**Hand-over note: gamma camera for horses**

I visited a group of equine hospitals that wants bone scans of standing, sedated horses. They need a gamma camera on an overhead crane, so that it can be brought to any side of the horse. With their partner clinics they would take ten a year.

**Imaging**
- Field at least 550 x 350 mm. The tracer emits 140 keV. Rays from the side must be cut below 1%.
- Level side views down to 100 mm above the floor. Views from above over a back of 1.8 m.
- The middle of the field must reach 0.7 m beyond anything that stands beside the horse.
- Exchangeable collimators up to 62 kg.

**Room**
- Crane travel at least 2.7 x 2.2 m.
- The roof carries nothing. Fixed structure within 6.0 x 5.5 m on a concrete floor, under a ceiling of 3.6 m. At most 2.5 t in all.
- 230 V, 1.5 kVA.
- Hair, dust and daily washing.

**Handling**
- Powered raising at 25 mm/s and powered turning at 5 degrees/s or a little more. Faster startles the horse.
- Touching the horse must stop all powered motion, also after a single fault in the stop circuit.
- With no power nothing may sink, and whoever stands at the horse must be able to pull the camera clear with 150 N. For some minutes after a mains failure it must still lift off the horse.
- A hoof set down on the equipment with 3.3 kN must not reach live parts.
- Two 19 inch monitors, VESA 100, one readable from the horse's side.

**Our means**
We have welding, machining, sheet metal, painting and assembly. Regular suppliers do castings, forgings, plastics by moulding, forming or printing, extrusions, gears, springs, heat treatment, surface finishing and electronics, and the trade catalogues are open to us.

---

## What lead does to the load

At 140 keV, 0.3 mm of lead halves the rays, so 3 mm passes about 0.1%. That is the thinnest part of the shield; tub and lid are 8 mm. Head and a 42 kg collimator come to about 236 kg (estimate). With 20 kg more for the heaviest collimator I design for 256 kg. Fork and carriage add about 70 and 62 kg.

- Lift: (256 + 70 + 62) x 9.81 = 3.8 kN.
- Overturning moment at the column: 256 kg at 0.96 m and the fork at about 0.45 m give 2.7 kN m; I count on 2.8.
- Everything that rolls: about 1,240 kg.

## Hanging a head that must go both high and low

| Choice | Taken | Rejected, and why |
|---|---|---|
| Height | Rigid column with a carriage, stroke 1,770 mm | Telescopic mast: at the top only 2,552 - 2,170 = 382 mm is left above the roll axis, so it would need six or more sections |
| Lift | Self-locking screw | Counterweight: 390 kg more to roll raises the pull from about 110 to 144 N |
| Crane motion | By hand, with brakes that open without current | Motors: they would need clutches that release without power |
| Head support | Fork with two arms | One arm: its tilt bearing takes 256 x 9.81 x 0.33 m = 0.83 kN m |

The column hangs from the trolley, and its base floats 10 mm over the floor. The base holds computer, power supplies and controls.

The tilt axis lies 865 mm from the column, and the head's middle 90 mm further out. The field's middle is then 955 - 181 = 774 mm beyond the base. On the axis it would be 684 mm, which is too little. The tilt axis also lies 83 mm above the roll axis, which gives that much more height over the back. Both offsets cost drive torque.

## A crane that one person can move

Trucks with four steel wheels run inside enclosed track, which keeps most hair and dust away. At 0.9% rolling resistance, 1,240 kg needs 109 N; 150 N would allow 1.2%.

The worst wheel is on the bridge. With the head over one girder, that girder carries 4.8 + 2.9 = 7.7 kN. With the trolley at its left stop, 81% goes to one truck. With 0.6 kN of bridge weight that is 6.8 kN, or 1.7 kN a wheel if all four share it. If only two touch, each carries 3.4 kN. Polyamide wheels of this size bear 2 kN, so the tyres are steel, for 4 kN; they roll no harder. The track's lip then sees about 310 MPa where it meets the wall, so the track is S355.

Trucks on one side float by 7 mm each way, so the tracks need not be exactly parallel. Two magnets brake each axis with 600 N: 56 J at 0.3 m/s is gone in 93 mm. Polyurethane buffers end the travel.

## Column and powered axes

The 180 x 100 x 8 mm box has a section modulus of about 187 cm³, so 2.8 kN m gives 15 MPa. With the carriage at the bottom it lets the head sink about 1.5 mm (slot and rail pads not counted). Rails stand on both narrow faces, the front blocks low and the rear ones high. The most loaded block takes about 8 kN.

| Axis | Needed | Available |
|---|---|---|
| Lift, 25 mm/s | 3.8 kN; 95 W, about 355 W at the motor with nut friction 0.12 | 6.5 kN rated; 550 W give about 5.9 kN at this friction |
| Roll, 5 degrees/s | 256 x 9.81 x 0.083 m + tilt load = 470 N m, fork not counted | 175 N m x 65/19, 585 N m after losses; the 115 N m left bear the fork's 70 kg up to 0.17 m off the axis, and its centre of mass lies nearer |
| Tilt, 6 degrees/s | 236 kg at about 95 mm and 20 kg at 214 mm: 262 N m | 294 N m |

The screw, Tr40 x 7, hangs in tension from a thrust bearing on a load ring. A change of 250 N stops the lift. Its nut drives the carriage through a tongue in the column's slot.

Roll turns on a crossed roller ring. The twelve M8 screws of its inner ring see most: about 6.5 kN each from 2.2 kN m. Tilt uses a strain wave gear of 160 to 1. A 5 N m brake on its input shaft holds 800 N m even if the belt breaks.

## Pieces for ten machines a year

No piece justifies a hard tool.

| Pieces | Material | Process and what it asks |
|---|---|---|
| Posts, headers, chords | S235 | Sawn square tube, square cuts |
| Deck, truck plates, head frame | S235 | Laser-cut; threads and precise holes made afterwards |
| Column | S235 | Sawn box; slot milled after the pads are welded on |
| Nut housing, tongue | C45 | Housing milled from a block; tongue laser-cut, its seats milled |
| Roll gears | 42CrMo4 | Hobbed, teeth hardened |
| Fork arms | A356 | Sand cast, draft 1.2 degrees; rim milled first as datum |
| Base cover | 5052, 5 mm | Laser-cut, folded at radius 7 mm, welded ends |
| Carriage covers, lid | ABS, 3 mm | Formed over a mould, draft 1.2 degrees |
| Collimator frame | 6061-T6 | Milled from plate |
| Gear guard, cradle | PA12 | Sintered powder, no tool |

Bought: track, wheels, rails, bearings, gear motors, strain wave gear, brakes, crystal, photomultipliers, lead, computer and battery unit.

## Cables past six axes

Gliders carry the feed along runway and girder. It goes down the column in a duct, away from screw and nut. Two corrugated hoses loop from base to carriage. A slip ring feeds the tilt drive. A third hose goes to the head and is clamped on the fork, so one loop serves the roll and another the tilt.

## Where the wash water runs

Open grilles would let the daily wash onto the computer and into head and monitors. So the base is closed on top, and its air passes through two louvred vents at the rear. The head turns over, where louvres don't help, so its lid has no vents. The monitors are splash-proof.

Plugs close the four key holes under the base.

## When the horse moves

Mat, nose pads, load ring and stop buttons act on two channels, which open two contactors in series and the inverter's safe torque off. The brakes of lift, roll and tilt then close, and those of crane and swivel open. The crane axes are level, so the camera stays put until someone pulls it away. The battery unit keeps the pendant alive for about five minutes.

## Assembly and service

1. Posts, headers and runways go up, then the bridge. The feet are shimmed until the base clears the floor.
2. The column gets screw, swivel ring, rails and blocks, then base cover and base.
3. The carriage is built round the blocks, with shims at its rear plate.
4. Fork beam and left arm follow, then the head, then the right arm.

The lift nut can be changed on the crane. With the fork on trestles, the tongue comes out, the gear motor drops off, and the nut is wound down through a window in the foot.

## Check against the brief

The model below doesn't yet have the wider touch sensing, the last vents and seals against washing, a stronger guard or a safer place for the base's switches and the block under the foot. It can't be released without the first three, nor before the hospitals accept the block.

| Target | Verdict |
|---|---|
| Field | Met: 610 x 400 mm, 550 x 350 asked |
| Side rays below 1% | About 0.1% through 3 mm; joints to be tested |
| Side view at 100 mm | **Missed**: 118 mm of head border and pad + 50 mm safety gap = 168 mm, rolled over; the foot must stand on a block, 168 - 100 = 68 mm high. Is that acceptable to the hospitals? |
| Back of 1.8 m | Met: 2,059 mm at the end of travel, about 2.0 m with the safety gap |
| Reach 0.7 m | Met: 0.77 m |
| Collimator 62 kg | The three drives carry it by calculation, added sensing pads not counted, and the wheels do even if only two of a truck touch; castings and welds to be load-tested |
| Crane travel | Met: 3.0 x 2.5 m against 2.7 x 2.2 m |
| Fixed structure | Size met: 5.27 x 4.95 m within 6.0 x 5.5 m, 3.20 m high under 3.6 m. It stands on four posts, free of the roof; strength and sway of posts, runways, girders and anchors are to be worked out before release |
| Mass 2.5 t | About 2.1 t; to be weighed |
| Supply 1.5 kVA | One axis at a time; to be tested |
| Speeds | Met: 25 mm/s as asked, 5 and 6 degrees/s for 5 or a little more |
| Pull 150 N | 109 N estimated; to be tested |
| No sinking; lift after mains failure | Screw and brakes hold; battery time to be tested |
| Stop on touch, single fault | **Missed** in part: only the head's face and nose sense a touch; elsewhere it takes a vertical force of 250 N. Sensing pads must also cover the rest of the head, the fork and the carriage; their weight may ask for a stronger tilt drive, to be worked out. Two channels, to be tested |
| Hoof, 3.3 kN | **Missed** at the two 230 V switches: on the middle of their 8 mm hoop it gives at least 3,300 x 0.116 / 8 = 48 N m, about 950 MPa, and 304 yields at about 200. The hoop must be thicker, or the switches must move out of a hoof's way. The base's decks are to be tested |
| Washing and dust | **Missed** for both: hair and dust pass the 5 mm holes of the carriage's grilles, and water still gets in through the carriage's two open grilles, through the 1.3 mm round the masts, round the column, through the covers of base and carriage, and on both sides of the gear guard, at the covers and at the hub. It also gets in through the 0.5 mm slits round the head's lid and skins, at the console leg, where the base's foam strip is parted for 25 mm, and at the base's two rocker switches, which carry 230 V. The grilles need splash-proof vents with filter mats, and the masts need rings. The head's slits and the gap at the leg need foam, and the switches rubber caps. The carriage's seal must slide over column and rails, the base's must let its cover lift, the guard's must let the covers part, and the hub turns; all these vents and seals are to be worked out. The heat inside is then to be tested |
| Monitors | Met: VESA 100, the left one faces the horse |

Weak spots that stay open:
- Tilt has only 12% in hand, before the added sensing pads.
- Steel wheels are louder than polyamide ones; whether the horse minds is to be tested.
- The 10 mm floor gap needs a level floor; I must ask the hospitals whether theirs is. How much of the gap the crane's sag takes is to be calculated.
- The slot opens the column's section, so its twist under a side pull must be measured.
- At the front stop the head reaches about 350 mm past the tracks, and near the crane's ends some poses meet a post or runway first. The computer must apply the crane and swivel brakes 150 mm before that, which needs a trial.

design.py (build123d, millimetres) builds the pieces and their assembly, and ends with product, the parts list, where each made piece names the folder of its shop programs. Its other words: bodies: what moves as one, the first standing still; joins: how the copies of a body hold; joints: a tree, each at 0 in the pose drawn; holds_by: the pair that keeps a setting, or hand, or load; stops: copies that meet at the end of a range; couples: gears, screws, belts and cables; cables: drawn only; order: each copy with the way it comes from, and how far; show: about six seconds of the product at work; stands: false if it is held, hung or bolted down; mounted: what a wall, door or bench holds; bends: pressed aside as the other moves; yearly: how many are made in a year; spec: the ratings, loads, sizes and flows of such a product; drives: what moves each axis; tools: tool points with their payload; unit: two parts of one bought reducer or screw. Part 1 of 7:

FILE: design.py
"""Equine gamma camera: a column with lift, fork and detector head, hung from a crane of enclosed track."""

import math
from functools import cache

from build123d import *


# ---------------------------------------------------------------- sizes
# Metric fasteners
PITCH = {3: 0.5, 4: 0.7, 5: 0.8, 6: 1, 8: 1.25, 10: 1.5, 12: 1.75, 16: 2, 20: 2.5, 22: 1.5, 25: 1.5, 30: 1.5}
CLEAR = {3: 3.4, 4: 4.5, 5: 5.5, 6: 6.6, 8: 9, 10: 11, 12: 13.5, 16: 17.5}
CAP_HEAD = {3: (5.5, 2.5), 4: (7, 3), 5: (8.5, 4), 6: (10, 5), 8: (13, 6), 10: (16, 8), 12: (18, 10)}  # ISO 4762: head, key
BUTTON_HEAD = {3: (5.7, 2), 4: (7.6, 2.5), 5: (9.5, 3), 6: (10.5, 4), 8: (14, 5), 10: (17.5, 6)}  # ISO 7380: head, key
HEXAGON = {4: (7, 3.2, 2.8), 5: (8, 4.7, 3.5), 6: (10, 5.2, 4), 8: (13, 6.8, 5.3), 10: (16, 8.4, 6.4), 12: (18, 10.8, 7.5), 16: (24, 14.8, 10)}  # flats, nut, bolt head
SUNK_HEAD = 2.24  # ISO 10642, times the thread
LEAD_IN = 0.5
EDGE_BREAK = 0.4  # on cut edges that a hand meets
CLINCH_NUT, CLINCH_POST = (7.9, 2, 5.4, 0.9), 4.2  # M4: body and shank, each with its length; M3: shank
WELD_NUT, LUG_T, CLIP_D, CLIP_T, CLIP_REACH = (17, 8), 0.8, 10, 1.6, 13  # DIN 929 M10; earth terminal; P-clip

# Crane
TRACK_W, TRACK_H, TRACK_WALL, TRACK_R, TRACK_SLOT = 76, 96, 5, 8, 21.5
CHORD, UPRIGHT, UPRIGHT_H, TRUSS_WALL, TRUSS_R = 60, 50, 134, 5, 8
GIRDER_Y, GIRDER_Z, GIRDER_BAY, GIRDER_END, GIRDER_LAST_BAY = 490, 2625, 1170, 245, 605
RUNWAY_X, SPAN = -1330, 4300
RUNWAY_MID, RUNWAY_L, RUNWAY_BAY, RUNWAY_BAYS, RUNWAY_END = -1370, 4890, 600, 8, 60
POST, POST_WALL, POST_OUT, HEADERS = 150, 6, 335, (-3400, 700)
FOOT, FOOT_T, ANCHOR_PITCH = 300, 20, 230
GUSSET_W, GUSSET_H, GUSSET_T = 65, 150, 8
JOINT_PLATE, JOINT_HOLES, JOINT_T = (170, 240), (90, 190), 12
SIGN_L, SIGN_H, SIGN_T, SIGN_X = 490, 105, 2, -440
TRUCK_L, TRUCK_T, TRUCK_GAP, TRUCK_TIP, TRUCK_DEEP, TRUCK_HEEL = 540, 12, 4, 14, 128, 150
TAB_L, TAB_H = 400, 85  # the part of a truck that runs inside the track
SLEEVE_W, SLEEVE_H, SLEEVE_WALL, SLEEVE_TOP, SLEEVE_OUT, SLEEVE_IN = 90, 110, 6, 3, 150, 65
INNER_SCREW, OUTER_SCREW = -52, 100  # in a sleeve, outward from the track that the truck runs in
SLEEVE_SCREWS = {"Bridge": (INNER_SCREW, INNER_SCREW), "Trolley": (OUTER_SCREW, INNER_SCREW)}  # of the clamped trucks, and of the floating ones
DIMPLE_D, DIMPLE_DEEP = 10.2, 2  # takes a clamp screw's tip; drilled once the gauge is set
FLOAT_SLOT = (25, 11)  # at the other end the tip stands free in a slot, so those trucks follow an error of 7 in the gauge
FLANGE_T, FLANGE_TIP, FLANGE_ROOT = 6, 20, 120
WHEEL_D, WHEEL_W, WHEEL_COLLAR, WHEEL_X = 70, 17, 6, (135, 100)  # staggered on the two sides
GUIDE_D, GUIDE_W, GUIDE_COLLAR, GUIDE_X = 19, 8, 2, 245  # rollers in the slot, with 2.5 of play for its width, bow and paint
KICK_D, KICK_W, KICK_COLLAR, KICK_X, KICK_GAP = 26, 12, 0.6, 170, 0.5  # rollers under the track against kick-up
KICK_STUD, KICK_THREAD, KICK_NUT_T = (10, 23), (1, 13), 5  # KR 26: its stud sits in a hole 10 H7, and ends in M10 x 1 for a nut
TIE_W, TIE_T, TIE_X, TIE_Z = 24, 6, 186, 20  # keeps the girders' trucks at their gauge
BUFFER_D, BUFFER_L, BUFFER_STUD, BUFFER_STROKE, BUFFER_Z = 50, 100, 15, 70, 63  # a pair takes 112 J with 3.5 kN, twice what the bridge has at 0.3 m/s
STRIKER_T = 6  # a plate on each end of a truck meets the buffer's whole face
STOP_BLOCK, STOP_BLOCK_L, STOP_REACH = 50, TRACK_W - 2 * TRACK_WALL - 0.2, 32  # the gliders pass under it
ISOLATOR, ISOLATOR_Z, POST_EARTH_Z, POST_CLIP_Z = (160, 100, 70), 1500, 1360, (1750, 2150, 2550)  # mains switch on a post
TAP_BOX, TAP_BOX_X, CHORD_EARTH_X = (120, 56, 44), 1730, 1620  # terminal box on a girder's chord, from its middle
BRIDGE_RANGE, TROLLEY_RANGE = (-2780, 220), (-505, 1995)
# Lasers give place and speed of bridge and trolley: one on the near chord looks at the far header, one on the deck at the left runway
RANGER, RANGER_STEM, RANGER_LENS, CHORD_RANGER_X, DECK_RANGER = (30, 40, 50), (16, 125, 70), 22, 1850, (-380, 370)
GLIDER_X, GLIDER_PITCH, GLIDERS, GLIDER_L, GLIDER_DROP = 1080, 650, 3, 50, 30
FEED_Y, FEED_PITCH, FEED_GLIDERS, FEED_END = -1600, 1000, 2, -3770  # gliders and end clamp of the runway's feed
MAGNET, MAGNET_Z, MAGNET_SCREWS = (100, 56, 35), 49, [(-15, 0), (15, 0)]  # a lined brake on each track, drawn applied; a pair holds 600 N
MAGNET_HOLDER, MAGNET_PIN, MAGNET_FLOAT = (40, 6), 12, 2.5  # the pole slides so far each way, twice the trucks' side play
ANGLE_W, ANGLE_H, ANGLE_T, ANGLE_L = 50, 75, 5, 50

TRUCK_DROP = SLEEVE_TOP + SLEEVE_H - SLEEVE_WALL  # from a track's underside to that of the track it carries
RUNWAY_Z, BEARER_Z = GIRDER_Z + TRUCK_DROP, GIRDER_Z - TRUCK_DROP
HEADER_Z = RUNWAY_Z + TRACK_H + UPRIGHT_H + CHORD
POST_L, HEADER_L = HEADER_Z - 2 * JOINT_T - FOOT_T, SPAN + 2 * POST_OUT + POST + 10
GIRDER_MID, GIRDER_L = RUNWAY_X + SPAN / 2, SPAN + 2 * SLEEVE_OUT
GIRDER_UPRIGHTS = [GIRDER_END - SPAN / 2 + k * GIRDER_BAY for k in range(3)] + [SPAN / 2 - GIRDER_END - bay for bay in (GIRDER_LAST_BAY, 0)]
RUNWAY_UPRIGHTS = [RUNWAY_END - RUNWAY_L / 2] + [RUNWAY_L / 2 - RUNWAY_END - k * RUNWAY_BAY for k in reversed(range(RUNWAY_BAYS))]
GIRDER_CHORD_L, RUNWAY_CHORD_L = 2 * GIRDER_UPRIGHTS[-1] + CHORD, 2 * RUNWAY_UPRIGHTS[-1] + CHORD
FLANGE_L = math.hypot((TRUCK_L - TRUCK_HEEL) / 2, TRUCK_DEEP - TRUCK_TIP)
FLANGE_SLOPE = math.degrees(math.atan2(TRUCK_DEEP - TRUCK_TIP, (TRUCK_L - TRUCK_HEEL) / 2))

# Trolley and swivel
BEARER_X, BEARER_L = 395, 2 * (GIRDER_Y + SLEEVE_OUT)
DECK_W, DECK_FRONT, DECK_REAR, DECK_T = 850, -320, 410, 20
RIB_Y, RIB_T, RIB_DEEP, RIB_FLAT, REAR_RIB_DEEP = 300, 10, 88, 300, 25
# Crossed roller rings: bore, outside, width, rollers' circle, roller, inner circle, outer circle, screw
SWIVEL_RING, ROLL_RING, RING_SCREWS = (160, 295, 35, 227.5, 14, 184, 270, 10), (90, 210, 25, 147.5, 10, 112, 187, 8), 12
RING_PLAY = 0.15  # of an outer ring in its seat
SPACER_D, SPACER_BORE, SPACER_T, SPACER_PILOT = 208, 146, 4, 4
CAP_D, CAP_T, CAP_SEAT, CAP_RELIEF, LUG_W, LUG_R = 310, 25, 2, 244, 24, 200
STOP_POST_D, STOP_POST_Y, STOP_BUFFER = 30, -184, (40, 29, 30)  # its rubber sleeve is stretched on; ends the swivel both ways
# Two solenoid brakes press 2 kN each on the swivel ring, and hold 200 N m; a reader and a magnetic tape tell the controller the angle
SHOE_BRAKE, SHOE_BRAKE_R, SHOE_BRAKE_ANGLES, SHOE_BRAKE_SCREWS, SHOE = (90, 70, 64), 251, (225, 315), (60, 44), (12, 56, 22)
TAPE_T, TAPE_W, READER, READER_R, READER_ANGLE, READER_SCREWS = 1.2, 7, (31, 16, 14), 165, 248, [(-8, 0), (8, 0)]
DECK_LEADS, DECK_LEAD_HOLE = [(x, -213) for x in (-142, 142)], 12
DECK_BOLTS = [(-225, 0), (-200, 60), (0, 225), (200, 60), (225, 0)]  # they close the threads of the hoist's eyes
STAND_W, STAND_T, STAND_FOOT, STAND_H, STAND_TOP, STAND_Y = 100, 4, 70, 246, 150, -125
BOX, BOX_Y, BOX_SCREWS = (100, 140, 70), -45, 110
STAND_SCREWS, DECK_EARTH, DECK_CLIPS = [(x, -165) for x in (-35, 35)], (120, 40), [(395, -280), (200, -280)]
BEARER_TOP = BEARER_Z + TRACK_H
SWIVEL_Z = BEARER_TOP - SPACER_T - SWIVEL_RING[2]
SWIVEL_RANGE = round(180 + math.degrees(math.asin((LUG_W + STOP_BUFFER[0]) / 2 / STOP_POST_Y)))
END_STOP = TAB_L / 2 + STRIKER_T + BUFFER_L + STOP_REACH
GIRDER_STOPS = tuple(end + math.copysign(BEARER_X + END_STOP, end) - GIRDER_MID for end in TROLLEY_RANGE)
RUNWAY_STOPS = tuple(end + math.copysign(GIRDER_Y + END_STOP, end) - RUNWAY_MID for end in BRIDGE_RANGE)

# Column and lift
COLUMN_W, COLUMN_D, COLUMN_WALL, COLUMN_R, COLUMN_Z = 100, 180, 8, 12, 220
COLUMN_TOP = SWIVEL_Z + CAP_SEAT - CAP_T
PAD_T, PAD_Z, FRONT_PAD_W, REAR_PAD_W, REAR_PAD_X = 10, 240, 70, 50, -10
RAIL_L, RAIL_Z, RAIL_PITCH, RAIL_W, RAIL_H, RAIL_SINK = 2290, 250, 80, 28, 26, 12  # profile rails 30, front and rear
BLOCK_H, BLOCK_W, BLOCK_L, BLOCK_HOLES = 45, 60, 97.4, 40
LIFT_RANGE = (-1210, 560)  # the tongue meets the ends of its slot
SLOT_X, SLOT_W, SLOT_R, SLOT_DEEP, SEAL_BACK, SEAL_LIP = 31, 22, 4, 12.5, 1.5, 1
# To change the lift nut, the fork is set on trestles, the tongue drawn and the gear motor taken off; the nut and its housing are then wound down
# off the screw, through this window in foot and pedestal, with the scanner still on its crane
COLUMN_FOOT_T, FOOT_WINDOW, FOOT_WINDOW_Y = 20, (84, 94), 20
FOOT_SCREWS = [(x, y) for x in (-28, 28) for y in (-82, 82)]
SCREW_Y, SCREW_D, SCREW_LEAD, SCREW_TOP_D, SCREW_END_D = 15, 40, 7, 30, 25  # Tr40 x 7
THRUST_D, THRUST_H, THRUST_SEAT, BUSH_D, LOCK_NUT = 52, 16, 9, 36, (49, 20)  # thrust ball bearing 51206 under a nut KMT 6
LOAD_RING, LOAD_RING_H = 60, 20  # under that bearing it weighs carriage and head, and a change of 250 N stops the lift
SENSOR_HOLE, SENSOR_CAP, SENSOR_WALL_Y = 9, (-30, -52), -71  # for its lead
NUT_D, NUT_L, NUT_FLANGE, NUT_FLANGE_T, NUT_SCREWS = 55, 58, 76, 14, 54
HOUSING_W, HOUSING_REAR, HOUSING_H, HOUSING_SEAT = 80, 50, 68, 36
NIPPLE_Z, NIPPLE_SEAT, SERVICE_PORT, SERVICE_PORT_Z = 12, (12, 3.5), 50, 195  # at the port the nut is greased, and its gap to the safety nut is gauged
TONGUE_X, TONGUE_T, TONGUE_H, TONGUE_Z, TONGUE_PITCH, TONGUE_SUNK, TONGUE_SPIGOT = 29.5, 16, 54, 235, 16, 12, (52, 15)
TONGUE_HEAD, TONGUE_HEAD_T, TONGUE_HEAD_SCREWS, TONGUE_RELIEF = (-55, 90), 32, (-42, 77), 3
COLUMN_CABLE = (-52, 20, 238)  # y, hole, height
DUCT, DUCT_WALL, DUCT_Z = (60, 30), 3, 265  # keeps the feed and the load ring's lead from nut and screw
RAIL_FACE = COLUMN_D / 2 + PAD_T
BLOCK_FACE = RAIL_FACE + BLOCK_H
PAD_L, RAIL_HOLES = COLUMN_TOP - PAD_Z, math.ceil(RAIL_L / RAIL_PITCH)
RAIL_SCREWS = [RAIL_L / 2 + RAIL_PITCH * (k - (RAIL_HOLES - 1) / 2) for k in range(RAIL_HOLES)]

# Formed covers
SHELL, DRAFT = 3, 1.2
LEAN = math.tan(math.radians(DRAFT))

# Base
BASE_W, BASE_FRONT, BASE_REAR, BASE_Z, BASE_TOP, STEP_Y, STEP_TOP, BASE_R = 1056, -178, 413, 10, 258, 112, 340, 12
BASE_WALL, BASE_END_T, BASE_EDGE_R, BASE_SCREW_HOLE, COVER_EARTH = 5, 10, 8, 6.6, (250, 260)
PLATE_Z, PLATE_T, PLATE_GAP, SKIRT_SEAL_T = 12, 20, 2, 3  # foam in the gap takes up the cover's scatter and keeps wash water out; it is drawn unsqueezed
PLATE_TOP = PLATE_Z + PLATE_T
SKIRT_X, SKIRT_Y = (-480, -160, 160, 480), (-5, 92, 356)
PEDESTAL, PEDESTAL_T, PEDESTAL_LEG_Y, PEDESTAL_SCREW_X = (160, 260), 15, 112, (-50, 0, 50)  # the pedestal under the column
PEDESTAL_Z = COLUMN_Z - COLUMN_FOOT_T - PEDESTAL_T
GEARBOX_H, GEARBOX_FLANGE, GEARBOX_SCREWS, WORM_OFFSET = 92, (146, 80, 12), (126, 56), 50  # its screws stand beside the column's foot
SOCKET_D, SOCKET_BORE, SOCKET_H, SOCKET_SCREW_Z = 57, 43, 198, (55, 218)
HOSE_X, HOSE_Y, HOSE_D, FITTING_D, FITTING_H, ELBOW_R = 305, 30, 28, 25, 24, 22
SWITCH_X, SWITCH_Y, SWITCH_HOLE = (372, 420), -88, (30.2, 22.2)
HOOP_X, HOOP_SPAN, HOOP_H, HOOP_D, HOOP_R = 400, 116, 40, 8, 16
TRAY, TRAY_AT, TRAY_T, TRAY_LIFT, TRAY_BACK = (370, 266), (-315, 263), 2, 10, 150
FAN, FAN_T, FAN_SCREWS, FAN_HOLE, FAN_Z = 120, 25, 105, 112, 125
VENT_X, VENT_PITCH, VENT_HOLE, VENT_COUNT = 315, 15, 10, 8
BASE_EARTH, LEG_NOTCH, LEG_NOTCH_Z = (100, 370), 25, 18.5
VENT_FILTER, KEY_PORT, FOOT_PORT = (135, 135, 12), 12, 22
# Steel plates carry the cover by its lower deck: x from and to, y from and to
TREAD, TREAD_T, TREAD_POST_D, TREAD_POSTS = ((62, 510), (-158, 105)), 5, 16, [(100, -146), (490, -146), (100, 93), (295, 93), (490, 93)]
TREAD_SCREWS = [(x, 62) for x in (75, 260, 415, 500)]
# Bought units: length, width, height, place
BASE_UNITS = {"Computer": (330, 240, 160, (310, 270)), "Transformer": (190, 190, 100, (0, 265)), "Battery": (330, 130, 170, (-298, -90)), "Inverter": (130, 80, 160, (-200, 60)),
              "First contactor": (80, 45, 90, (-365, 85)), "Second contactor": (80, 45, 90, (-365, 25))}
TRAY_UNITS = {"Power supply": (215, 115, 50, (-365, 215)), "Safety relay": (45, 100, 110, (-180, 215)), "Fuse block": (50, 45, 50, (-215, 320))}
UNIT_EAR, UNIT_EAR_T = 16, 2
MOTION_BOARD, MOTION_BOARD_AT, BOARD_INSET, BOARD_T, BOARD_LIFT = (140, 90), (-375, 323), 5, 1.6, 10

# Console
MAST_X, MAST_Y, MAST_D, MAST_WALL, MAST_TOP, THUMB_Z = 470, 35, 42.4, 2.6, 1113, 1055
MAST_CABLE, MAST_CABLE_Z, GROMMET_L = 16, (242, 1005), 6
RAIL_TUBE, CONSOLE_Z, CONSOLE_Y, CONSOLE_R = 33.7, 900, 440, 100
PLUG_HEAD, PLUG_L, PLUG_SADDLE = 12, 20, 7
SPIGOT_D, SPIGOT_L, COLLAR_BORE, COLLAR_H, KEY_HOLE = 36, 90, 42.5, 24, 15
PLATFORM, PLATFORM_Y, PLATFORM_T = (170, 250), 15, 6
HOLDER_W, HOLDER_H, HOLDER_DEEP, HOLDER_T, HOLDER_Y, HOLDER_LEAN, VESA, VESA_Z = 126, 281, (55, 22), 2.5, -25, 9, 100, 216
HOLDER_FOOT, HOLDER_FOOT_Y, HOLDER_FOOT_SCREWS = (156, 84, 4), -58, (142, 68)
MONITOR, MONITOR_BACK, VIDEO_PLUG, MONITOR_PLUGS = (410, 335, 30), (370, 200, 28), (38, 45, 16), (90, 165)
SHELF, SHELF_AT, KEY_TRAY, KEY_TRAY_AT, SHELF_T, SHELF_LIP = (240, 330), (-420, 300), (410, 190), (460, 350), 3, 18
KEYBOARD, BALL_PLATE, BALL_PLATE_T = (390, 150, 22), (110, 150), 5
STOP_HOLE, SHELF_STOP, BALL_STOP, BALL_WING = 22.5, (0, -130), (95, -50), 70  # a stop button at each operator's hand
PLUG_REACH = MAST_D / 2 + PLUG_HEAD - PLUG_SADDLE  # from the axis of a tube to the end of the one that butts on it
LEG_L = CONSOLE_Z - RAIL_TUBE / 2 - (PLUG_HEAD - PLUG_SADDLE) - BASE_Z

# Carriage; heights are from the roll axis
ROLL_Z = 1610
CARRIAGE_W, CARRIAGE_R, CARRIAGE_EDGE = 450, 18, 10
CARRIAGE_SIDE = [(-180, -115), (-60, -115), (258, 203), (258, 378), (85, 378), (-55, 248), (-180, 248)]
COLUMN_GAP, SEAM = 3, 0.5
RAIL_WINDOW = (RAIL_W + 2 * COLUMN_GAP, 2 * (RAIL_FACE + RAIL_H + COLUMN_GAP))  # in the base cover
FRONT_BLOCKS, REAR_BLOCKS = (-50, 180), (158, 313)
FRONT_T, FRONT_GROOVE, FRONT_SEAT, FRONT_RELIEF = 20, 4, 2, 164
FRONT_OUTLINE = [(-80, -110), (80, -110), (140, -50), (140, 232), (-140, 232), (-190, 110), (-190, -70)]
FRONT_CABLE = (26, 26, 16)  # x, height, hole
CHEEK_X, CHEEK_T, CHEEK_GROOVE, CHEEK_FRONT_SCREW_Z = 54, 15, 1, (-85, -25, 70, 140, 210)
CHEEK_SHIM = 1  # picked to suit the two rails, so the blocks are not strained
FRONT_BACK = FRONT_GROOVE - BLOCK_FACE
CHEEK_FRONT, CHEEK_REAR = FRONT_BACK - CHEEK_GROOVE, BLOCK_FACE - CHEEK_SHIM
CHEEK_OUTLINE = [(CHEEK_FRONT, -100), (-62, -100), (CHEEK_REAR, 107), (CHEEK_REAR, 364), (90, 364), (-52, 232), (CHEEK_FRONT, 232)]
CHEEK_WINDOWS = [(-108, 22, 46), (SCREW_Y, 180, 100)]  # y, height, diameter
CHEEK_CLAMPS = [(-90, -60), (-90, 190), (100, 190), (100, 320)]  # hold it while its edges are milled
REAR_T, REAR_Z, REAR_SCREW_Z = 20, (123, 364), (140, 240, 345)
MODULE, WHEEL_TEETH, PINION_TEETH, GEAR_W, BACKLASH = 3, 65, 19, 20, 0.2
GEAR_BORE, GEAR_BOSS, PINION_NECK, PINION_SHAFT, PINION_BEARING = 70, 134, 40, 30, (35, 42, 16)  # needle bearing HK 3516
SLIP_RING, SLIP_RING_FLANGE, SLIP_RING_SCREWS, SLIP_ROTOR, ROTOR_BUSH_L = (30, 52), (50, 3), 40, (14, 20), 8  # feeds the tilt drive
PINION_X = -MODULE * (WHEEL_TEETH + PINION_TEETH) / 2
ROLL_MOTOR_SCREWS = [(x, z) for x in (-118, -165) for z in (-45, 45)]
GUARD_R, GUARD_NOSE, GUARD_WALL, GUARD_EARS = 108.5, 36, 2.5, [(-60, 104), (60, 104), (118, -20)]
GUARD_SPLIT, GUARD_CAP_EARS = -95, [(-142, z) for z in (-44, 44)]  # the cap over the pinion comes off with the fork in place
COVER_FRONT_SCREW, COVER_REAR_SCREWS, COVER_LOW_SCREW, COVER_POSTS = (130, 205), {-1: (-28, 240), 1: (47, 240)}, 72, (13, 89)
GRILLE, GRILLE_T, MESH_HOLE, MESH_PITCH, MESH = 130, 1, 5, 7, (13, 15)
GRILLE_FRAME_T, GRILLE_WINDOW, SIDE_PORT = 5, 96, (-100, -65)
SIDE_VENT, REAR_VENT, REAR_VENT_HOLES, REAR_VENT_PITCH = (-15, 130), (118, 292), (6, 6), 16
HOSE_PLATE, HOSE_PORTS, PORT_Y, PLUG_X, PLUG_D = (84, 60, 2), (24, 62), 215, 45, 16
PENDANT, PENDANT_AT, CRADLE_WALL, CRADLE_H = (56, 110, 24), (140, 285), 3, 55
ROLL_RING_Y = FRONT_BACK - FRONT_T + FRONT_SEAT
GEAR_Y = ROLL_RING_Y - ROLL_RING[2] - 1
GUARD_H = FRONT_BACK - FRONT_T - GEAR_Y + GEAR_W + 2 + GUARD_WALL
SLOT_Z = [ROLL_Z + TONGUE_Z + end + math.copysign(TONGUE_H / 2, end) for end in LIFT_RANGE]
TONGUE_L = BLOCK_FACE + REAR_T - SCREW_Y - HOUSING_REAR + TONGUE_SUNK

# Fork; heights are from the roll axis
FORK_BACK, FORK_H, FORK_IN, FORK_OUT, BEAM_D, BEAM_WALL, BEAM_R, BEAM_END_T = -213, 200, 330, 440, 120, 6, 12, 18
TILT_Y, TILT_Z, TIP_R = -865, 83, 85
ARM_KNEE, ARM_CHIN, ARM_RISE, ARM_NECK = -470, 0, -630, (-800, 120)
ARM_WALL, ARM_FLOOR, ARM_EDGE, ARM_FILLET, ARM_DRAFT, ARM_SEAM = 11, 9, 8, 4, 1.2, -778
LINER_T, ROOT_T, BULKHEAD, CORNER_R = 10, 18, (-353, -367), 102
ROOT_SCREWS, ROOT_DOWELS, ROOT_CABLE = [(y, z) for y in (-30, 30) for z in (-60, 0, 60)], (-32, 32), 25
LINER_ROOT_SCREWS = [(y, z) for y in (-30, 30) for z in (-30, 30)]  # hold the left liner while its casting is off
HUB_D, HUB_BORE, HUB_FLOOR, HUB_CABLE, HUB_PILOT, HUB_LID_T = 150, 134, 20, 56, 5, 2
CORNER_T, CORNER_H, CORNER_START, CORNER_END, CORNER_SCREW_Z = 1.5, 182, 285, -372, 65
HANDLE_ENDS, HANDLE_D, HANDLE_H, HANDLE_R = ((-640, 76), (-742, -14)), 10, 38, 18
PORT_D, PORT_SEAT, PORT_SEAT_T, PORT_SCREWS, DRIVE_PORT = 80, 108, 3, 67, 104
TIP_CAP_D, TIP_CAP_H, TIP_CAP_CENTRE, TIP_SCREW = 128, 20, (5, 1), 80  # the screw under the cap closes a drain
BEAM_GUIDES, ARM_GUIDE = (-280, 270), (385, -570)  # the head's hose is clamped in them
HOSE_GUIDE_W, HOSE_GUIDE_T, HOSE_GUIDE_SCREWS = 12, 3, [(-24, 0), (24, 0)]
TRUNNION_D, TRUNNION_IN, TRUNNION_BEARING, TRUNNION_KEY = 50, 254.5, (50, 90, 20), (14, 9, 50)  # bearing 6210
TRUNNION_PLAY, CIRCLIP, CIRCLIP_SLOT, CIRCLIP_LAND = 0.03, (93.5, 3, 8, 12), 3.15, 9  # DIN 472 90: groove, thickness, width, gap
CARTRIDGE_IN, CARTRIDGE_LIP, CARTRIDGE_PILOT, CARTRIDGE_D, CARTRIDGE_BORE, CARTRIDGE_SCREWS = 314, 4, 106, 140, 106, 124
SPLINE_D, SPLINE_W, SPLINE_SCREWS, CUP_L, CUP_BOSS, CUP_BORE, CUP_SCREWS, CUP_FLOOR = 135, 17, 120, 28.6, 64, 32, 50, 8.5  # strain wave set 40
TRUNNION_FLANGE, TRUNNION_FLANGE_D, TRUNNION_SHOULDER, WAVE_HUB, INPUT_D = 22, 72, (60, 4), 7.4, 14  # eight M10 hold 1100 N m by friction
BELT_PITCH, BELT_TEETH, BELT_W, PULLEY_TEETH, PULLEY_W, BELT_SLOPE = 5, 80, 9, (24, 16), 16, 15  # HTD 5M
INNER_BEARING, OUTER_BEARING = (10, 22, 6), (12, 28, 8)  # 6900 and 6001
TILT_MOTOR_SCREWS, TILT_MOTOR_SLOT = (44, 40), (-4, 2)  # the slots tension the belt
GREASE_COVER_T, GREASE_COVER_WEB, GREASE_COVER_BOSS, GREASE_COVER_PILOT, WAVE_HUB_D = 4, 2, (108, 9), 2, 40
# A lip seal on the wave generator's hub and an O-ring on each face of the circular spline shut the grease in; the hub's key is set in sealant
SHAFT_SEAL, O_RING, O_RING_SEAT = (50, 4), (107, 1.5), (110, 1.15)
HOUSING_D, HOUSING_SLOT, HOUSING_COLLAR, HOUSING_SCREWS, HOUSING_SINK = 100, 60, (88, 10), (76, (75, 180, 285)), 7  # the bearing cover
TILT_BRAKE, TILT_BRAKE_SCREWS, TILT_BRAKE_SINK, BRAKE_HUB, BRAKE_LEAD = (84, 17), 72, 6, (20, 12), (32, 24)  # on the input shaft, so it holds 800 N m without the belt
BRAKE_KEY, MOTOR_KEY, SMALL_PULLEY_HUB, BRAKE_WASHER = (4, 4, 10), (4, 4, 18), (22, 6), (16, 4.5, 1.5)
BEAM_Y, ARM_IN = FORK_BACK - BEAM_D / 2, FORK_IN + LINER_T
CUP_X = CARTRIDGE_IN + CARTRIDGE_LIP + TRUNNION_BEARING[2] + TRUNNION_FLANGE
SPLINE_X = CUP_X + CUP_L
PULLEY_X = SPLINE_X + SPLINE_W + WAVE_HUB
INPUT_END = PULLEY_X + PULLEY_W + 1  # where the input shaft's shoulder meets the outer bearing
BELT_CENTRES = BELT_PITCH * (BELT_TEETH - sum(PULLEY_TEETH) / 2) / 2 - 0.15
TILT_MOTOR_AT = (TILT_Y + BELT_CENTRES * math.cos(math.radians(BELT_SLOPE)), TILT_Z - BELT_CENTRES * math.sin(math.radians(BELT_SLOPE)))
HANDLE_L = math.dist(*HANDLE_ENDS)

# Head; heights are from the tilt axis, lengths from the head's middle
TILT, TILT_RANGE, HEAD_MID = 41.5, 125, -90
HEAD_W, HEAD_L, FRAME_Z, FRAME_T, ROOF_Z, ROOF_T = 540, 830, -107, 15, 110, 5
CRYSTAL, CRYSTAL_T, CRYSTAL_FLANGE, CRYSTAL_FLANGE_T = (440, 650), 16, (506, 748), 16  # field 610 x 400; its flange is bedded in black sealant
CRYSTAL_SCREWS = [(s * 248, y) for s in (-1, 1) for y in (-270, -90, 90, 270)] + [(x, s * 369) for s in (-1, 1) for x in (-160, 0, 160)]
CRYSTAL_SCREW_HOLE = 6  # in flange and skirt; wide enough for the scatter of so long a pattern
TUB, TUB_WALL, TUB_LID_T, GASKET_T, GASKET_GAP = (484, 726), 8, 8, 3, 2  # the gasket is drawn unsqueezed
# A stepped lead skirt shuts the shield round the crystal: it starts 8 inside the tub, lines the frame, passes over the crystal's flange and ends 7 below the top
# of the collimator's collar. Steel bushes, cast in, take the crystal's screws
APRON_T, APRON_LIP_T, APRON_LAP, APRON_DEEP, APRON_PLAY, CRYSTAL_FLANGE_R = 4, 3, 8, 24, 0.25, 20
HEAD_CHEEK, HEAD_CHEEK_T, HEAD_CHEEK_WINDOWS, HEAD_CHEEK_WINDOW_H = 740, 12, ((-340, -130), (180, 340)), 130
CHEEK_FOOT_Y, CHEEK_DOWEL_Y, CHEEK_DOWEL, CHEEK_ROOF_Y = (45, 135, 225, 315), 350, (6, 20), (110, 330)  # the dowels set the two bores in line
DOWEL_SEAT, DOWEL_SEAT_DEEP, DOWEL_SLOT_L = 6.02, 12, 8  # a cheek takes its rear dowel in a reamed hole, and its front one in a slot
CORNER_POST, CORNER_POST_W, MID_POST, SKIN_T, SKIN_GAP = 35, 25, (60, 10), 3, 8
CORNER_POST_FEET, MID_POST_FEET = [(-7, 12), (7, -12)], [(-12, 0), (12, 0)]
SKIN_X, SKIN_Y = 264.5, 408  # inside of the skin
STRIP_W, STRIP_T, STRIP_SCREW_Z, SKIN_SCREW_Z = 30, 2, (-70, -30, 48, 88), (-51, 69)
NOSE_PAD = (250, 200, 12)
PAD_LEAD, PAD_LEAD_HOLE, ROOF_EARTH, LOCK_LEAD_X = (120, -388, 60), 8, (100, 385), 160  # x, y in the roof, z in the skin
BOSS_PAD, BOSS_PAD_T, BOSS_BEVEL, BOSS_BLOCK, BOSS_H, BOSS_R = (-200, 64, 134), 24, 8, (-80, 55, 80), 47.5, 12
BOSS_SPIGOT = (80, 11)
BOSS_SCREWS = [(x, y) for x in (-175, -105, -35, 35) for y in (-48, 48)]
TUBE_PITCH, TUBE_D, SMALL_TUBE_D, NECK_D, SMALL_NECK_D, TUBE_H, STEM_D, SMALL_TUBE_Y = 77, 76, 51, 51, 40, 138, 16, 333.5
GRID_Z, GRID_T, SPRING_D, SPRING_WIRE, SPRING_L, SPRING_FREE, PRESS_T = -40, 6, 20, 1.2, 20, 40, 5
TUBE_PLATE, PILLAR_L, PILLAR_SUNK = (480, 720), 180, 10
PILLARS = [(x, y * TUBE_PITCH) for x in (-231, 231) for y in (-3.5, 0.5, 3.5)]
COLLIMATOR, COLLIMATOR_T = (534, 824), 45
COLLIMATOR_FLOOR, CORE, CORE_T, CORE_RIM, CORE_RIM_T, CORE_COLLAR = 7, (430, 640), 35, 15, 5, 16
PEGS, PEG, PEG_SHANK, PEG_TIP, PEG_MOUTH = [(50, y) for y in (-395, 395)], (16, 36), (10, 14), 4, 22  # they find the collimator from 9 aside, before it reaches the skirt
RECESS_Z, RECESS_H, RECESS_DEEP, RECESS_TOOL, RIB_PITCH, END_RIB_X, RIB_W = 12, 20, 4, 50, 315, 180, 10
LIP_TOOL, LIP_TOOL_OUT, LIP_RUN_ON = 16, 7, 9  # a dovetail cutter breaks the lips of the recesses
FACE_FLANGE, FACE_DOME, FACE_H, FACE_SLOPE, FACE_R, FACE_SCREW_X = (500, 794), (462, 746), 34, 12, 16, (-200, -100, 0, 100, 200)
FACE_MAT, FACE_STRIP, FACE_STRIP_X, FACE_STRIP_SCREW_Y = (434, 718, 8), (12, 710, 6), 242, (-330, -110, 110, 330)
MAT_LEAD, MAT_LEAD_HOLE, MAT_CONTACT, MAT_CONTACT_D, MAT_SOCKET_D, MAT_NOTCH = (-50, -350), 5, (-50, -389), 20, 16, 16  # the contact closes as the collimator seats
LID_CORNER, LID_BAND, LID_H, LID_TOP, LID_TOP_CORNER, LID_R = 88, 38, 108, (450, 680), 14, 7
LID_SCREWS = [(x, y) for x in (-170, 170) for y in (-290, 290)]
LID_HOSE_Y = -125
KNOB_D, KNOB_NECK, KNOB_COLLAR, KNOB_H, KNOB_CAP, KNOB_BLADE = 40, 26, (32, 38), 80, 24, (14, 14)
# With a collimator in place, a knob's foot reaches the roof only when its rod is screwed home; a sensor lies flush under each foot
KNOB_FOOT, LOCK_SENSOR, LOCK_SENSOR_PITCH, LOCK_SENSOR_R, LOCK_SENSOR_SUNK = 3, (5, 25), 0.5, 16.5, 0.2
SUM_BOARD, SUM_BOARD_AT, ROOF_CABLE = (100, 120), [(-70, -150), (70, -150)], 25
LOOM_HOLES, HOOD, HOOD_WALL = [(-4, 10), (7, 4)], (42, 90, 32), 8  # y and diameter; a lead hood covers each seal
HIGH_VOLTAGE = (120, 70, 40, (0, 150))
FRAME_TOP, ROOF_TOP = FRAME_Z + FRAME_T, ROOF_Z + ROOF_T
WALL_H, TUBE_Z = ROOF_Z - FRAME_TOP, FRAME_Z
PRESS_Z = TUBE_Z + TUBE_H + SPRING_L
LOCKS = [(x * (SKIN_X - CORNER_POST / 2), y * (SKIN_Y - CORNER_POST / 2)) for x in (-1, 1) for y in (-1, 1)]
LOCK_SENSORS = [(x - math.copysign(LOCK_SENSOR_R, x), y) for x, y in LOCKS]
ROOF_SCREWS, CHEEK_FEET, CHEEK_DOWELS = [[(u * (SKIN_X - HEAD_CHEEK_T / 2), v * y) for y in ys for u in (-1, 1) for v in (-1, 1)] for ys in (CHEEK_ROOF_Y, CHEEK_FOOT_Y, [CHEEK_DOWEL_Y])]
MID_POSTS = [(0, s * (SKIN_Y - MID_POST[1] / 2)) for s in (-1, 1)]
POST_FEET = [(x + u, y + v) for posts, feet in ((LOCKS, CORNER_POST_FEET), (MID_POSTS, MID_POST_FEET)) for x, y in posts for u, v in feet]
FACE_STRIP_SCREWS = [(s * FACE_STRIP_X, y) for s in (-1, 1) for y in FACE_STRIP_SCREW_Y]
ROW_PITCH = TUBE_PITCH * math.sin(math.radians(60))
TUBES = [(row * ROW_PITCH, (k - (7 + row % 2) / 2) * TUBE_PITCH) for row in range(-3, 4) for k in range(8 + row % 2)]
SMALL_TUBES = [(row * ROW_PITCH, y) for row in (-2, 0, 2) for y in (-SMALL_TUBE_Y, SMALL_TUBE_Y)]
FACE_SCREWS = [(x, y * (FACE_FLANGE[1] / 2 - 9)) for x in FACE_SCREW_X for y in (-1, 1)]

# ---------------------------------------------------------------- features
UP, DOWN = (Align.CENTER, Align.CENTER, Align.MIN), (Align.CENTER, Align.CENTER, Align.MAX)
X, Y, Z = Vector(1, 0, 0), Vector(0, 1, 0), Vector(0, 0, 1)


def on(point, normal, x_dir=None):
    """A place on a face: z looks out of it."""
    return Plane(origin=point, x_dir=x_dir, z_dir=normal).location


def ring(diameter, count, start=0):
    return [(diameter / 2 * math.cos(math.radians(start + 360 * k / count)), diameter / 2 * math.sin(math.radians(start + 360 * k / count))) for k in range(count)]


def corners(w, h):
    return [(x * w / 2, y * h / 2) for x in (-1, 1) for y in (-1, 1)]


def at_height(points, z):
    return [Pos(x, y, z) for x, y in points]


def drill(places, d, depth):
    with Locations(*places):
        Cylinder(d / 2, depth, align=DOWN, mode=Mode.SUBTRACT)


def pierce(places, d, wall):
    """A hole through a leaning or curved wall."""
    drill([p * Pos(0, 0, 2) for p in places], d, wall + 4)


def tap_blind(places, d, depth):
    """A thread, and the tap drill three pitches deeper."""
    drill(places, d, depth)
    drill(places, d - PITCH[d], depth + 3 * PITCH[d])


def counterbore(places, d, depth):
    drill(places, CLEAR[d], depth)
    drill(places, CAP_HEAD[d][0] + 2, d + 0.5)


def countersink(places, d, depth):
    drill(places, CLEAR[d], depth)
    with Locations(*places):
        Cone(0, SUNK_HEAD * d / 2, SUNK_HEAD * d / 2, align=DOWN, mode=Mode.SUBTRACT)


def keyseat(place, width, length, depth):
    """A round-ended seat along x in the face at that place."""
    with BuildSketch(Plane(place)) as seat:
        SlotOverall(length, width)
    extrude(seat.sketch, -depth, mode=Mode.SUBTRACT)


def break_edges(plate, sides=(0, -1)):
    """Chamfers the outline of a plate's lower (0) and upper (-1) face."""
    faces = plate.faces().sort_by(Axis.Z)
    chamfer([edge for side in sides for edge in faces[side].outer_wire().edges()], EDGE_BREAK)


def break_sheet_edges(sheet):
    """Chamfers the rim of a folded sheet on both sides; each chamfer runs on round the bends and corners."""
    floors = sheet.faces().sort_by(SortBy.AREA)[-2:]
    chamfer([floor.outer_wire().edges().sort_by(Axis.Y)[0] for floor in floors], EDGE_BREAK)


def turned(profile):
    """Revolves (radius, z) about z."""
    with BuildSketch(Plane.XZ) as section:
        with BuildLine():
            Polyline(*profile, close=True)
        make_face()
    revolve(section.sketch, Axis.Z)


def allowance(t, angle, radius):
    return math.radians(abs(angle)) * (radius + k_factor(t, radius) * t)


def k_factor(t, radius):
    return 0.38 if radius <= t else 0.43 if radius <= 3 * t else 0.5


def fold(flat, t, bends):
    """Folds a flat across x. Each bend is (x where it starts, angle, inner radius); the strip round x = 0 stays down."""
    for side in (-1, 1):
        place, start = Location(), 0
        for x, angle, radius in sorted((b for b in bends if b[0] * side > 0), key=lambda b: abs(b[0])) + [(side * 5000, 0, 0)]:
            with BuildSketch(mode=Mode.PRIVATE) as strip:
                add(flat)
                with Locations(((start + x) / 2, 0)):
                    Rectangle(abs(x - start), 5000, mode=Mode.INTERSECT)
            leg = extrude(strip.sketch, t, dir=Z, mode=Mode.PRIVATE)
            add(place * leg)
            if angle:
                hinge = Axis((x, 0, t + radius if angle > 0 else -radius), (0, -side * math.copysign(1, angle), 0))
                ends = [f for f in leg.faces().filter_by(Plane.YZ) if abs(f.center().X - x) < 1e-4]
                add([place * Solid.revolve(f, abs(angle), hinge) for f in ends])
                start = x + side * allowance(t, angle, radius)
                place *= Pos(hinge.position) * Rot(0, -side * angle, 0) * Pos(-hinge.position) * Pos(x - start, 0, 0)


def gear_outline(teeth):
    """Involute teeth of 20 degrees; one tooth stands on x."""
    pitch, pressure = MODULE * teeth / 2, math.radians(20)
    base, root, tip = pitch * math.cos(pressure), pitch - 1.25 * MODULE, pitch + MODULE
    involute = lambda a: math.tan(a) - a
    half = lambda r: (math.pi * MODULE / 2 - BACKLASH) / (2 * pitch) + involute(pressure) - involute(math.acos(min(base / r, 1)))
    radii = [max(base, root) + (tip - max(base, root)) * (k / 5) ** 1.5 for k in range(6)]
    polar = lambda r, a: (r * math.cos(a), r * math.sin(a))
    step = 2 * math.pi / teeth
    with BuildLine() as tooth:
        for way in (-1, 1):
            Spline(*[polar(r, way * half(r)) for r in radii])
            if root < base:
                Line(polar(root, way * half(base)), polar(base, way * half(base)))
        ThreePointArc(polar(tip, -half(tip)), polar(tip, 0), polar(tip, half(tip)))
        ThreePointArc(polar(root, half(radii[0])), polar(root, step / 2), polar(root, step - half(radii[0])))
    with BuildSketch() as outline:
        make_face([edge.rotate(Axis.Z, 360 * k / teeth) for k in range(teeth) for edge in tooth.edges()])
    return outline.sketch


def two_circles(r1, r2, x):
    """The outline round a circle at the origin and one at x."""
    u = (r1 - r2) / x
    v, way = math.sqrt(1 - u * u), math.copysign(1, x)
    with BuildSketch() as outline:
        with BuildLine():
            ThreePointArc((r1 * u, r1 * v), (-way * r1, 0), (r1 * u, -r1 * v))
            ThreePointArc((x + r2 * u, r2 * v), (x + way * r2, 0), (x + r2 * u, -r2 * v))
            for side in (-v, v):
                Line((r1 * u, r1 * side), (x + r2 * u, r2 * side))
        make_face()
    return outline.sketch


def grid(count, pitch):
    return [((i - (count[0] - 1) / 2) * pitch, (j - (count[1] - 1) / 2) * pitch) for i in range(count[0]) for j in range(count[1])]


def nearest(sketch, point):
    return sketch.vertices().sort_by_distance((*point, 0))[0]


def keyway(width, reach, z, length):
    """A slot on the x side of a bore."""
    with Locations((0, 0, z)):
        Box(reach, width, length, align=(Align.MIN, Align.CENTER, Align.MIN), mode=Mode.SUBTRACT)


def box_tube(w, h, wall, r, length):
    with BuildSketch() as section:
        RectangleRounded(w, h, r)
        RectangleRounded(w - 2 * wall, h - 2 * wall, r - wall, mode=Mode.SUBTRACT)
    extrude(section.sketch, length)


def round_tube(d, bore, length):
    Cylinder(d / 2, length, align=UP)
    Cylinder(bore / 2, length, align=UP, mode=Mode.SUBTRACT)


def bent_bow(span, height, radius, d, bore=0):
    """A U of rod or tube in the xz plane, its ends on z = 0."""
    with BuildLine(Plane.XZ) as path:
        FilletPolyline((-span / 2, 0), (-span / 2, height), (span / 2, height), (span / 2, 0), radius=radius)
    with BuildSketch(Plane.XY.shift_origin((-span / 2, 0, 0))) as section:
        Circle(d / 2)
        if bore:
            Circle(bore / 2, mode=Mode.SUBTRACT)
    sweep(section.sketch, path.line)


# ---------------------------------------------------------------- standard parts
def socket(key, top, depth):
    with BuildSketch(Plane.XY.offset(top)) as recess:
        RegularPolygon(key / 2, 6, major_radius=False)
    extrude(recess.sketch, -depth, mode=Mode.SUBTRACT)


def shank(d, length):
    return [(0, -length), (d / 2 - 0.4, -length), (d / 2, 0.4 - length)]


@cache
def make_cap_screw(d, length):
    head, key = CAP_HEAD[d]
    with BuildPart() as screw:
        turned([*shank(d, length), (d / 2, 0), (head / 2, 0), (head / 2, d), (0, d)])
        socket(key, d, d / 2)
    return screw.part


@cache
def make_button_screw(d, length):
    head, key = BUTTON_HEAD[d]
    with BuildPart() as screw:
        turned([*shank(d, length), (d / 2, 0), (head / 2, 0), (head / 2, 0.08 * d), (0.42 * head, 0.3 * d), (0.65 * key, 0.55 * d), (0, 0.55 * d)])
        socket(key, 0.55 * d, 0.35 * d)
    return screw.part


@cache
def make_sunk_screw(d, length):
    with BuildPart() as screw:
        turned([*shank(d, length), (d / 2, (1 - SUNK_HEAD) * d / 2), (SUNK_HEAD * d / 2, 0), (0, 0)])
        socket(BUTTON_HEAD[d][1], 0, 0.4 * d)
    return screw.part


@cache
def make_set_screw(d, length):
    with BuildPart() as screw:
        turned([*shank(d, length), (d / 2, 0), (0, 0)])
        socket(d / 2, 0, d / 2)
    return screw.part


@cache
def make_bolt(d, length):
    with BuildPart() as bolt:
        with BuildSketch():
            RegularPolygon(HEXAGON[d][0] / 2, 6, major_radius=False)
        extrude(amount=HEXAGON[d][2])
        turned([*shank(d, length), (d / 2, 0), (0, 0)])
    return bolt.part

@cache
def make_nut(d, height=None):
    with BuildPart() as nut:
        with BuildSketch():
            RegularPolygon(HEXAGON[d][0] / 2, 6, major_radius=False)
            Circle(d / 2, mode=Mode.SUBTRACT)
        extrude(amount=height or HEXAGON[d][1])
    return nut.part


@cache
def make_rod(d, length):
    with BuildPart() as rod:
        Cylinder(d / 2, length, align=DOWN)
    return rod.part


@cache
def make_dowel(d, length):
    with BuildPart() as pin:
        Cylinder(d / 2, length, align=UP)
        chamfer(pin.edges().filter_by(GeomType.CIRCLE), LEAD_IN)
    return pin.part


@cache
def make_sleeve(d, bore, length):
    """Spacers, bushes, rubber sleeves and the rings of plain bearings."""
    with BuildPart() as sleeve:
        round_tube(d, bore, length)
    return sleeve.part


@cache
def make_plug(d, length):
    """Blanking plug; its head lies on z = 0."""
    with BuildPart() as plug:
        turned([(0, -length), (d / 2, -length), (d / 2, 0), (d / 2 + 2, 0), (d / 2 + 1.5, 1.2), (0, 1.5)])
    return plug.part


@cache
def make_standoff(d, length):
    """Hexagon standoff: a stud below z = 0, a thread in its top."""
    with BuildPart() as post:
        with BuildSketch():
            RegularPolygon((d + 3) / 2, 6, major_radius=False)
        extrude(amount=length)
        Cylinder(d / 2, d + 1, align=DOWN)
        drill([Pos(0, 0, length)], d, min(10, length - 2))
    return post.part


@cache
def make_clinch_nut(d):
    body, height, neck, deep = CLINCH_NUT
    with BuildPart() as nut:
        turned([(d / 2, -deep), (neck / 2, -deep), (neck / 2, 0), (body / 2, 0), (body / 2, height), (d / 2, height)])
    return nut.part


def make_clinch_post(d, length):
    return make_sleeve(CLINCH_POST, d, length)


def make_weld_nut():
    with BuildPart() as nut:
        with BuildSketch():
            RegularPolygon(WELD_NUT[0] / 2, 6, major_radius=False)
            Circle(5, mode=Mode.SUBTRACT)
        extrude(amount=WELD_NUT[1])
    return nut.part


@cache
def make_earth_lug():
    """Crimp ring terminal M4; the wire leaves along x."""
    with BuildPart() as lug:
        Cylinder(4.25, LUG_T, align=UP)
        Box(8, 3.4, LUG_T, align=(Align.MIN, Align.CENTER, Align.MIN))
        with Locations(on((7, 0, 2.45), X)):
            Cylinder(2.4, 11.3, align=UP)
        drill([Pos(0, 0, LUG_T)], 4.3, LUG_T)
    return lug.part


@cache
def make_p_clip():
    """Its screw stands at the origin, and the cable runs along y."""
    r, reach = CLIP_D / 2 + 2.3, CLIP_REACH
    with BuildPart() as clip:
        with BuildSketch(Plane.XZ):
            with Locations((-reach, 0)):
                Rectangle(reach + 6, CLIP_T, align=Align.MIN)
            with Locations((-reach, r + 0.1)):
                Circle(r)
                Circle(CLIP_D / 2 + 0.5, mode=Mode.SUBTRACT)
        extrude(amount=6, both=True)
        drill([Pos(0, 0, CLIP_T)], 5.3, CLIP_T)
    return clip.part


HOSE_GUIDE_Z = HOSE_D / 2 + HOSE_GUIDE_T + 1


def make_hose_guide():
    """Conduit clamp; the hose runs along y. A rib in the bore sits in a groove of the hose, and both are drawn smooth"""
    with BuildPart() as clamp:
        with BuildSketch():
            SlotCenterPoint((0, 0), HOSE_GUIDE_SCREWS[1], HOSE_GUIDE_W)
        extrude(amount=HOSE_GUIDE_T)
        with BuildSketch(Plane.XZ):
            Rectangle(HOSE_D, HOSE_GUIDE_Z, align=(Align.CENTER, Align.MIN))
            with Locations((0, HOSE_GUIDE_Z)):
                Circle(HOSE_D / 2 + HOSE_GUIDE_T)
                Circle(HOSE_D / 2 + 0.1, mode=Mode.SUBTRACT)
        extrude(amount=HOSE_GUIDE_W / 2, both=True)
        drill(at_height(HOSE_GUIDE_SCREWS, HOSE_GUIDE_T), CLEAR[5], HOSE_GUIDE_T)
    return clamp.part


def make_circlip():
    groove, t, width, gap = CIRCLIP
    with BuildPart() as clip:
        with BuildSketch():
            Circle(groove / 2)
            Circle(groove / 2 - width, mode=Mode.SUBTRACT)
            Rectangle(gap, groove, align=(Align.CENTER, Align.MAX), mode=Mode.SUBTRACT)
            with PolarLocations(groove / 2 - 5, 2, -103, 26, endpoint=True):  # for the pliers
                Circle(1.75, mode=Mode.SUBTRACT)
        extrude(amount=t)
    return clip.part


@cache
def make_key(width, height, length):
    """DIN 6885 A, lying along x on z = 0."""
    with BuildPart() as key:
        with BuildSketch():
            SlotOverall(length, width)
        extrude(amount=height)
    return key.part


@cache
def make_ball_ring(size, inner):
    """One ring of a sealed ball bearing; balls and seals are drawn with the outer ring."""
    bore, outside, width = size
    split = bore / 2 + 0.16 * (outside - bore)
    with BuildPart() as race:
        if inner:
            round_tube(2 * split, bore, width)
        else:
            rim, c = outside / 2 - 0.15 * (outside - bore), 0.3
            turned([(split + 0.03, c), (rim, c), (rim, 0), (outside / 2, 0), (outside / 2, width), (rim, width), (rim, width - c), (split + 0.03, width - c)])
    return race.part


@cache
def make_roller_ring(size, inner):
    """One ring of a bolted crossed roller bearing; the rollers are a ridge on the inner ring."""
    bore, outside, width, circle, roller, inner_holes, outer_holes, d = size
    p, h, c = circle / 2, roller * 0.707, width / 2
    with BuildPart() as race:
        if inner:
            turned([(bore / 2 + 1, 0), (p - 0.25, 0), (p - 0.25, c - h), (p, c - h), (p + h, c), (p, c + h), (p - 0.25, c + h), (p - 0.25, width), (bore / 2 + 1, width), (bore / 2, width - 1), (bore / 2, 1)])
            drill(at_height(ring(inner_holes, RING_SCREWS), width), d, width)
        else:
            turned([(p + 0.25, 0), (outside / 2 - 0.6, 0), (outside / 2, 0.6), (outside / 2, width - 0.6), (outside / 2 - 0.6, width), (p + 0.25, width), (p + 0.25, c + h), (p + 0.25 + h, c), (p + 0.25, c - h)])
            counterbore(at_height(ring(outer_holes, RING_SCREWS), width), d, width)
    return race.part


def make_hose_fitting():
    """Straight fitting M25 x 1.5 for corrugated conduit of 28."""
    with BuildPart() as fitting:
        turned([(9.5, -12), (FITTING_D / 2, -12), (FITTING_D / 2, 0), (17, 0), (17, 6), (16, 7), (16, FITTING_H - 6), (17, FITTING_H - 5), (17, FITTING_H), (HOSE_D / 2 + 0.3, FITTING_H), (HOSE_D / 2 + 0.3, 8), (9.5, 8)])
    return fitting.part


def make_hose_elbow():
    """The same as an elbow; its mouth looks along x."""
    with BuildPart() as elbow:
        turned([(9.5, -12), (FITTING_D / 2, -12), (FITTING_D / 2, 0), (17, 0), (17, 5), (9.5, 5)])
        with BuildSketch(Plane.XY.offset(5)):
            Circle(15)
            Circle(9.5, mode=Mode.SUBTRACT)
        revolve(axis=Axis((ELBOW_R, 0, 5), Y), revolution_arc=90)
        with Locations(on((ELBOW_R, 0, 5 + ELBOW_R), X)):
            round_tube(34, 19, FITTING_H)
        drill([on((ELBOW_R + FITTING_H, 0, 5 + ELBOW_R), X)], HOSE_D + 0.6, FITTING_H - 8)
    return elbow.part


@cache
def make_panel_nut(d):
    with BuildPart() as nut:
        with BuildSketch():
            RegularPolygon(d / 2 + 2.5, 6, major_radius=False)
            Circle(d / 2, mode=Mode.SUBTRACT)
        extrude(amount=5)
    return nut.part


def make_fan():
    with BuildPart() as fan:
        with BuildSketch():
            RectangleRounded(FAN, FAN, 6)
            Circle(FAN / 2 - 2, mode=Mode.SUBTRACT)
            Circle(21)
            with PolarLocations(39, 7):
                Rectangle(40, 10, rotation=15)
            with Locations(*corners(FAN_SCREWS, FAN_SCREWS)):
                Circle(CLEAR[4] / 2, mode=Mode.SUBTRACT)
        extrude(amount=FAN_T)
    return fan.part


def unit_ears(size):
    return [(x * (size[0] + UNIT_EAR) / 2, 0) for x in (-1, 1)]


@cache
def make_unit(size, round_body=False):
    """A cased electrical unit on a foot with two ears."""
    length, width, height = size[:3]
    with BuildPart() as unit:
        Box(length + 2 * UNIT_EAR, width, UNIT_EAR_T, align=UP)
        if round_body:
            Cylinder(width / 2 - 2, height, align=UP)
            fillet(unit.edges().group_by(Axis.Z)[-1], height / 4)
            drill([Pos(0, 0, height)], width / 3, height / 4)
        else:
            Box(length, width, height, align=UP)
            with Locations((0, 0, height)):  # cooling slots
                with GridLocations(length / 7, 1, 5, 1):
                    Box(length / 20, 0.6 * width, 3, align=DOWN, mode=Mode.SUBTRACT)
        drill(at_height(unit_ears(size), UNIT_EAR_T), CLEAR[4], UNIT_EAR_T)
    return unit.part


def board_holes(size):
    return corners(size[0] - 2 * BOARD_INSET, size[1] - 2 * BOARD_INSET)


def bare_board(size):
    with BuildSketch() as outline:
        Rectangle(*size)
        with Locations(*board_holes(size)):
            Circle(1.6, mode=Mode.SUBTRACT)
    extrude(outline.sketch, BOARD_T)


# ---------------------------------------------------------------- crane
@cache
def make_track(length, holes=(), clamps=()):
    """Enclosed crane track along x, its slotted underside on z = 0, with holes for the end stops, and a dimple and a slot for two trucks' screws."""
    with BuildPart() as track:
        with BuildSketch(Plane.YZ):
            with Locations((0, TRACK_H / 2)):
                RectangleRounded(TRACK_W, TRACK_H, TRACK_R)
                RectangleRounded(TRACK_W - 2 * TRACK_WALL, TRACK_H - 2 * TRACK_WALL, TRACK_R - TRACK_WALL, mode=Mode.SUBTRACT)
            Rectangle(TRACK_SLOT, 3 * TRACK_WALL, mode=Mode.SUBTRACT)
        extrude(amount=length / 2, both=True)
        if holes:
            drill([on((x, TRACK_W / 2, BUFFER_Z), Y) for x in holes], CLEAR[12], TRACK_W)
        if clamps:
            drill([Pos(clamps[0], 0, TRACK_H)], DIMPLE_D, DIMPLE_DEEP)
            keyseat(Pos(clamps[1], 0, TRACK_H), *FLOAT_SLOT[::-1], TRACK_WALL)
    return track.part


@cache
def make_stop_block():
    """Its bolt lies on z, and the buffer looks along x."""
    with BuildPart() as block:
        with Locations((STOP_REACH - STOP_BLOCK / 2, 0)):
            Box(STOP_BLOCK, STOP_BLOCK, STOP_BLOCK_L)
        drill([Pos(0, 0, STOP_BLOCK_L / 2)], CLEAR[12], STOP_BLOCK_L)
        tap_blind([on((STOP_REACH, 0, 0), X)], 10, BUFFER_STUD + 1)
    return block.part


@cache
def make_buffer():
    """Cellular polyurethane on a steel foot."""
    with BuildPart() as buffer:
        turned([*shank(10, BUFFER_STUD), (5, 0), (BUFFER_D / 2, 0), (BUFFER_D / 2, BUFFER_L - 2), (BUFFER_D / 2 - 2, BUFFER_L), (0, BUFFER_L)])
    return buffer.part


def make_post():
    with BuildPart() as post:
        box_tube(POST, POST, POST_WALL, 2 * POST_WALL, POST_L)
        drill([on((-POST / 2, 0, z - FOOT_T), -X) for z in [POST_EARTH_Z] + [ISOLATOR_Z + z for z, _ in unit_ears(ISOLATOR)]], 4, POST_WALL)
        drill([on((-POST / 2, CLIP_REACH, z - FOOT_T), -X) for z in POST_CLIP_Z], 5, POST_WALL)
    return post.part


def make_header():
    with BuildPart() as header:
        box_tube(POST, POST, POST_WALL, 2 * POST_WALL, HEADER_L)
        chamfer(header.faces().filter_by(Plane.XY).edges(), EDGE_BREAK)
    return header.part


def make_post_foot():
    with BuildPart() as foot:
        with BuildSketch():
            RectangleRounded(FOOT, FOOT, 10)
            with Locations((0, 0), *corners(ANCHOR_PITCH, ANCHOR_PITCH)):  # vent and anchors
                Circle(10, mode=Mode.SUBTRACT)
        extrude(amount=FOOT_T)
        break_edges(foot, [-1])
    return foot.part


def make_post_gusset():
    with BuildPart() as gusset:
        with BuildSketch():
            Polygon((10, 0), (GUSSET_W, 0), (GUSSET_W, 12), (12, GUSSET_H), (0, GUSSET_H), (0, 10), align=None)
        extrude(amount=GUSSET_T)
    return gusset.part


def make_joint_plate():
    with BuildPart() as plate:
        with BuildSketch():
            RectangleRounded(*JOINT_PLATE, 10)
            with Locations(*corners(*JOINT_HOLES)):
                Circle(CLEAR[16] / 2, mode=Mode.SUBTRACT)
        extrude(amount=JOINT_T)
    return plate.part
